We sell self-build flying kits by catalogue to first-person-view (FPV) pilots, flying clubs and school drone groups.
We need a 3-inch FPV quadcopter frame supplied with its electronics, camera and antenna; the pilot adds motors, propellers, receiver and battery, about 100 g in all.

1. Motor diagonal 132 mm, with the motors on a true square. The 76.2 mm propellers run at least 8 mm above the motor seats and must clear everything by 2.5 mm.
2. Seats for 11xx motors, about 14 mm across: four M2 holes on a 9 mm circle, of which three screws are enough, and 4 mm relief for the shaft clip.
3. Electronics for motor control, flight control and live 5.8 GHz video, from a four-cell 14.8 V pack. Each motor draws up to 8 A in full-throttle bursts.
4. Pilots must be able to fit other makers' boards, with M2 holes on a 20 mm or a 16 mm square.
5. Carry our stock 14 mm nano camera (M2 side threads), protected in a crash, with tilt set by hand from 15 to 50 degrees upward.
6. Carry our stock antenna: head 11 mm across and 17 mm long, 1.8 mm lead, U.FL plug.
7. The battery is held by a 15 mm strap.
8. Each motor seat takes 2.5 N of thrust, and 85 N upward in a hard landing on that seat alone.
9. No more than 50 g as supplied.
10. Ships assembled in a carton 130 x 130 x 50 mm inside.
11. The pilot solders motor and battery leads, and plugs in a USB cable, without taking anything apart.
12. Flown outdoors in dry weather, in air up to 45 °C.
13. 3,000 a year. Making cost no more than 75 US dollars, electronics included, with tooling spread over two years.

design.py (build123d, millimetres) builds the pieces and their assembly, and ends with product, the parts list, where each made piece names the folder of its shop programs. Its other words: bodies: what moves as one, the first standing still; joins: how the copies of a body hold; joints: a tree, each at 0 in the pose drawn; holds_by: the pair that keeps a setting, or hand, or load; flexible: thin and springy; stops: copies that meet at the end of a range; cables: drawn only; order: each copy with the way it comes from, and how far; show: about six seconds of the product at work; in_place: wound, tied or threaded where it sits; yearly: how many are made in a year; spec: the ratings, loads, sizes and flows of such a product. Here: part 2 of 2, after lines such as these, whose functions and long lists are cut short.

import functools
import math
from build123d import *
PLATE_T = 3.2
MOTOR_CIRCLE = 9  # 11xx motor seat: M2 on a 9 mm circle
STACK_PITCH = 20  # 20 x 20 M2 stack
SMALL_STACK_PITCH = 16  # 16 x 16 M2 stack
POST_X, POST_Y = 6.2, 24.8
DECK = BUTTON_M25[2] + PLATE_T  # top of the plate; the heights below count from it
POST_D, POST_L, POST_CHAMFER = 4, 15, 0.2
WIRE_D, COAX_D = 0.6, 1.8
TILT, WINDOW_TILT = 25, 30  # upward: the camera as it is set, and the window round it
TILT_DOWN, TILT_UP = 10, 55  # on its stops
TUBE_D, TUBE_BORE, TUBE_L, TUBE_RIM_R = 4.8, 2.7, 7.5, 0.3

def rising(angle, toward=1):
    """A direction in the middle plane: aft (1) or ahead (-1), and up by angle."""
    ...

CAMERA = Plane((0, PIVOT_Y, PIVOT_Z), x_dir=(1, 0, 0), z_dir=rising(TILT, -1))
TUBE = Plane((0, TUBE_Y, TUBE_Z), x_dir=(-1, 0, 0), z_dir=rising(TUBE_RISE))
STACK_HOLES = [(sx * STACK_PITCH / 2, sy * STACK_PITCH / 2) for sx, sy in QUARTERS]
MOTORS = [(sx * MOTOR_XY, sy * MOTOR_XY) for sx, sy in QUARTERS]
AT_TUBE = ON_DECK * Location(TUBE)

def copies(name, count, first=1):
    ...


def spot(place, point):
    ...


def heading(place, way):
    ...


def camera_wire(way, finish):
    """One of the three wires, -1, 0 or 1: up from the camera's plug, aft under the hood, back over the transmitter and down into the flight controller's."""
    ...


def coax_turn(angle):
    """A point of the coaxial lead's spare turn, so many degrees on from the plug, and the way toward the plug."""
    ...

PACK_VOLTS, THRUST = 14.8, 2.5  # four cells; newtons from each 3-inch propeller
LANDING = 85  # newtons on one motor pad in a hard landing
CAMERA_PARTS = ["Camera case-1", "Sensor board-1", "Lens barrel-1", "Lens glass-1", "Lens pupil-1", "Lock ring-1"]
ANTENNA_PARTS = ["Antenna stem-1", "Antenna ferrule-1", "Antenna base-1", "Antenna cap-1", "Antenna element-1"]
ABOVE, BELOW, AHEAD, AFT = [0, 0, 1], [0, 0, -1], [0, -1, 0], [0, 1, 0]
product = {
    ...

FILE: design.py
    # Supply rails
    #   VBAT  14.8 V, 32 A in bursts at full throttle: the pilot's four-cell pack. It plugs into a keyed XT30 pigtail, which he solders
    #         into the speed controller's two rear holes when he fits his motors, and ties to a post. 220 uF and an 18 V clamp lie across it.
    #         Four three-phase bridges of 8 A feed three tabs each; the motors have no brake and no encoder (back EMF is read).
    #         A motor that stalls is cut off until the pilot disarms, and a thermistor among the bridges turns all four down above 100 °C.
    #   10 V  60 mA: a regulator on the speed controller, for the gate drivers, and from it 3.3 V 20 mA for the four processors.
    #   VBAT  0.3 A: up the lower link to the flight controller, with the four throttle signals coming down.
    #   5 V   0.7 A: the flight controller's converter. Camera 0.1 A by the red and black wires (yellow is its video),
    #         transmitter 0.4 A by the upper link, receiver 0.05 A on its pads.
    #   3.3 V 0.15 A: one regulator on the flight controller (processor, inertial sensor, overlay), one on the transmitter.
    #         USB feeds the flight controller's regulator alone; a diode keeps it from the 5 V rail and from VBAT.
    #   The coaxial lead runs from the transmitter's U.FL socket to the antenna. The transmitter's amplifier is off until the craft is armed,
    #   and a thermistor beside it turns it down when it runs hot. There is no switch, fuse, stop button or fan: the pilot disarms by radio
    #   and pulls the XT30 plug, and the flight controller shows the pack's voltage in the video.
    "cables": [
        camera_wire(1, "red rubber"), camera_wire(0, "black rubber"), camera_wire(-1, "yellow rubber"),
        {"d": COAX_D, "finish": "black rubber", "through": [
            ["frame", spot(AT_TUBE, (0, 0, -TUBE_L)), heading(AT_TUBE, (0, 0, -1))],
            ["frame", [0, POST_Y - 1, DECK + POST_L + 2], list(rising(30, -1))],
            *[coax_turn(angle) for angle in (225, 180, 90, 0)]]},
    ],
    "order": [
        {"put": ["Plate-1"]},
        {"put": copies("Insulator", 2), "from": ABOVE, "travel": 10},
        {"put": copies("Post", 2), "from": ABOVE, "travel": 10},
        {"put": copies("Post screw", 2), "from": BELOW, "travel": 12},
        *[step for k in range(1, len(STACK_HOLES) + 1) for step in (  # each screw is run tight into its spacer before the next
            {"put": [f"Foot spacer-{k}"], "from": ABOVE, "travel": 10},
            {"put": [f"Stack screw-{k}"], "from": BELOW, "travel": 30})],
        {"group": "speed controller", "steps": [
            {"put": ["Speed controller-1"]},
            {"put": ["Link socket-1"], "from": ABOVE, "travel": 5}]},
        {"put": ["@speed controller"], "from": ABOVE, "travel": 30},
        {"put": copies("Stack spacer", 4), "from": ABOVE, "travel": 25},
        {"group": "flight controller", "steps": [
            {"put": ["Flight controller-1"]},
            {"put": ["Link header-1"], "from": BELOW, "travel": 5},
            {"put": ["Link socket-2", "Lead socket-2"], "from": ABOVE, "travel": 5},
            {"put": ["USB socket-1", "USB tongue-1"], "from": ABOVE, "travel": 5}]},
        {"put": ["@flight controller"], "from": ABOVE, "travel": 25},
        {"put": copies("Stack spacer", 4, 5), "from": ABOVE, "travel": 20},
        {"group": "video transmitter", "steps": [
            {"put": ["Video transmitter-1"]},
            {"put": ["Link header-2"], "from": BELOW, "travel": 5},
            {"put": ["Antenna socket-1"], "from": ABOVE, "travel": 5}]},
        {"put": ["@video transmitter"], "from": ABOVE, "travel": 20},
        {"put": copies("Damping ring", 4), "from": ABOVE, "travel": 10},
        {"put": copies("Stack nut", 4) + copies("Stack nut insert", 4), "from": ABOVE, "travel": 10},
        {"group": "camera", "steps": [
            {"put": CAMERA_PARTS},
            {"put": ["Lead socket-1"], "from": list(-CAMERA.z_dir), "travel": 5},
            {"put": ["Lead plug-1"], "from": list(CAMERA.y_dir), "travel": 8}]},
        {"group": "pod", "steps": [
            {"put": ["Canopy-1"]},
            {"put": ["@camera"], "from": list(-CAMERA.z_dir), "travel": 30},
            {"put": ["Camera screw-1"], "from": [1, 0, 0], "travel": 8},
            {"put": ["Camera screw-2"], "from": [-1, 0, 0], "travel": 8}]},
        # Both leads are plugged into the open stack: the pod lies beside the nose, and the antenna loose behind the tail
        {"put": ["Lead plug-2"], "from": AHEAD, "travel": 8},
        {"put": ["Antenna plug-1"], "from": ABOVE, "travel": 5},
        {"put": ["@pod"], "from": ABOVE, "travel": 30},
        {"put": copies("Post screw", 2, 3), "from": ABOVE, "travel": 25},
        {"put": copies("Nose screw", 2), "from": BELOW, "travel": 12},
        {"put": copies("Nose nut", 2) + copies("Nose nut insert", 2), "from": ABOVE, "travel": 30},
        {"put": ANTENNA_PARTS, "from": list(TUBE.z_dir), "travel": 10},  # its lead goes up through the tube's slit first
        {"put": ["Cable tie-1"], "in_place": "tied"},
    ],
    "show": [{"move": {"camera tilt": TILT_UP - TILT}, "seconds": 1.5}, {"move": {"camera tilt": TILT_DOWN - TILT}, "seconds": 3}, {"move": {"camera tilt": 0}, "seconds": 1.5}],
    "spec": {
        "grams": 40,
        "volts": PACK_VOLTS,
        "mates": [["Plate-1", f"holes {STACK_PITCH}"], ["Plate-1", f"holes {SMALL_STACK_PITCH}"], ["Plate-1", f"PCD {MOTOR_CIRCLE}"]],
        "loads": [{"on": "Plate-1", "newtons": THRUST, "way": ABOVE, "at": [x, y, DECK]} for x, y in MOTORS]
                 + [{"on": "Plate-1", "newtons": LANDING, "way": ABOVE, "at": [*MOTORS[0], DECK - PLATE_T]}],
    },
}
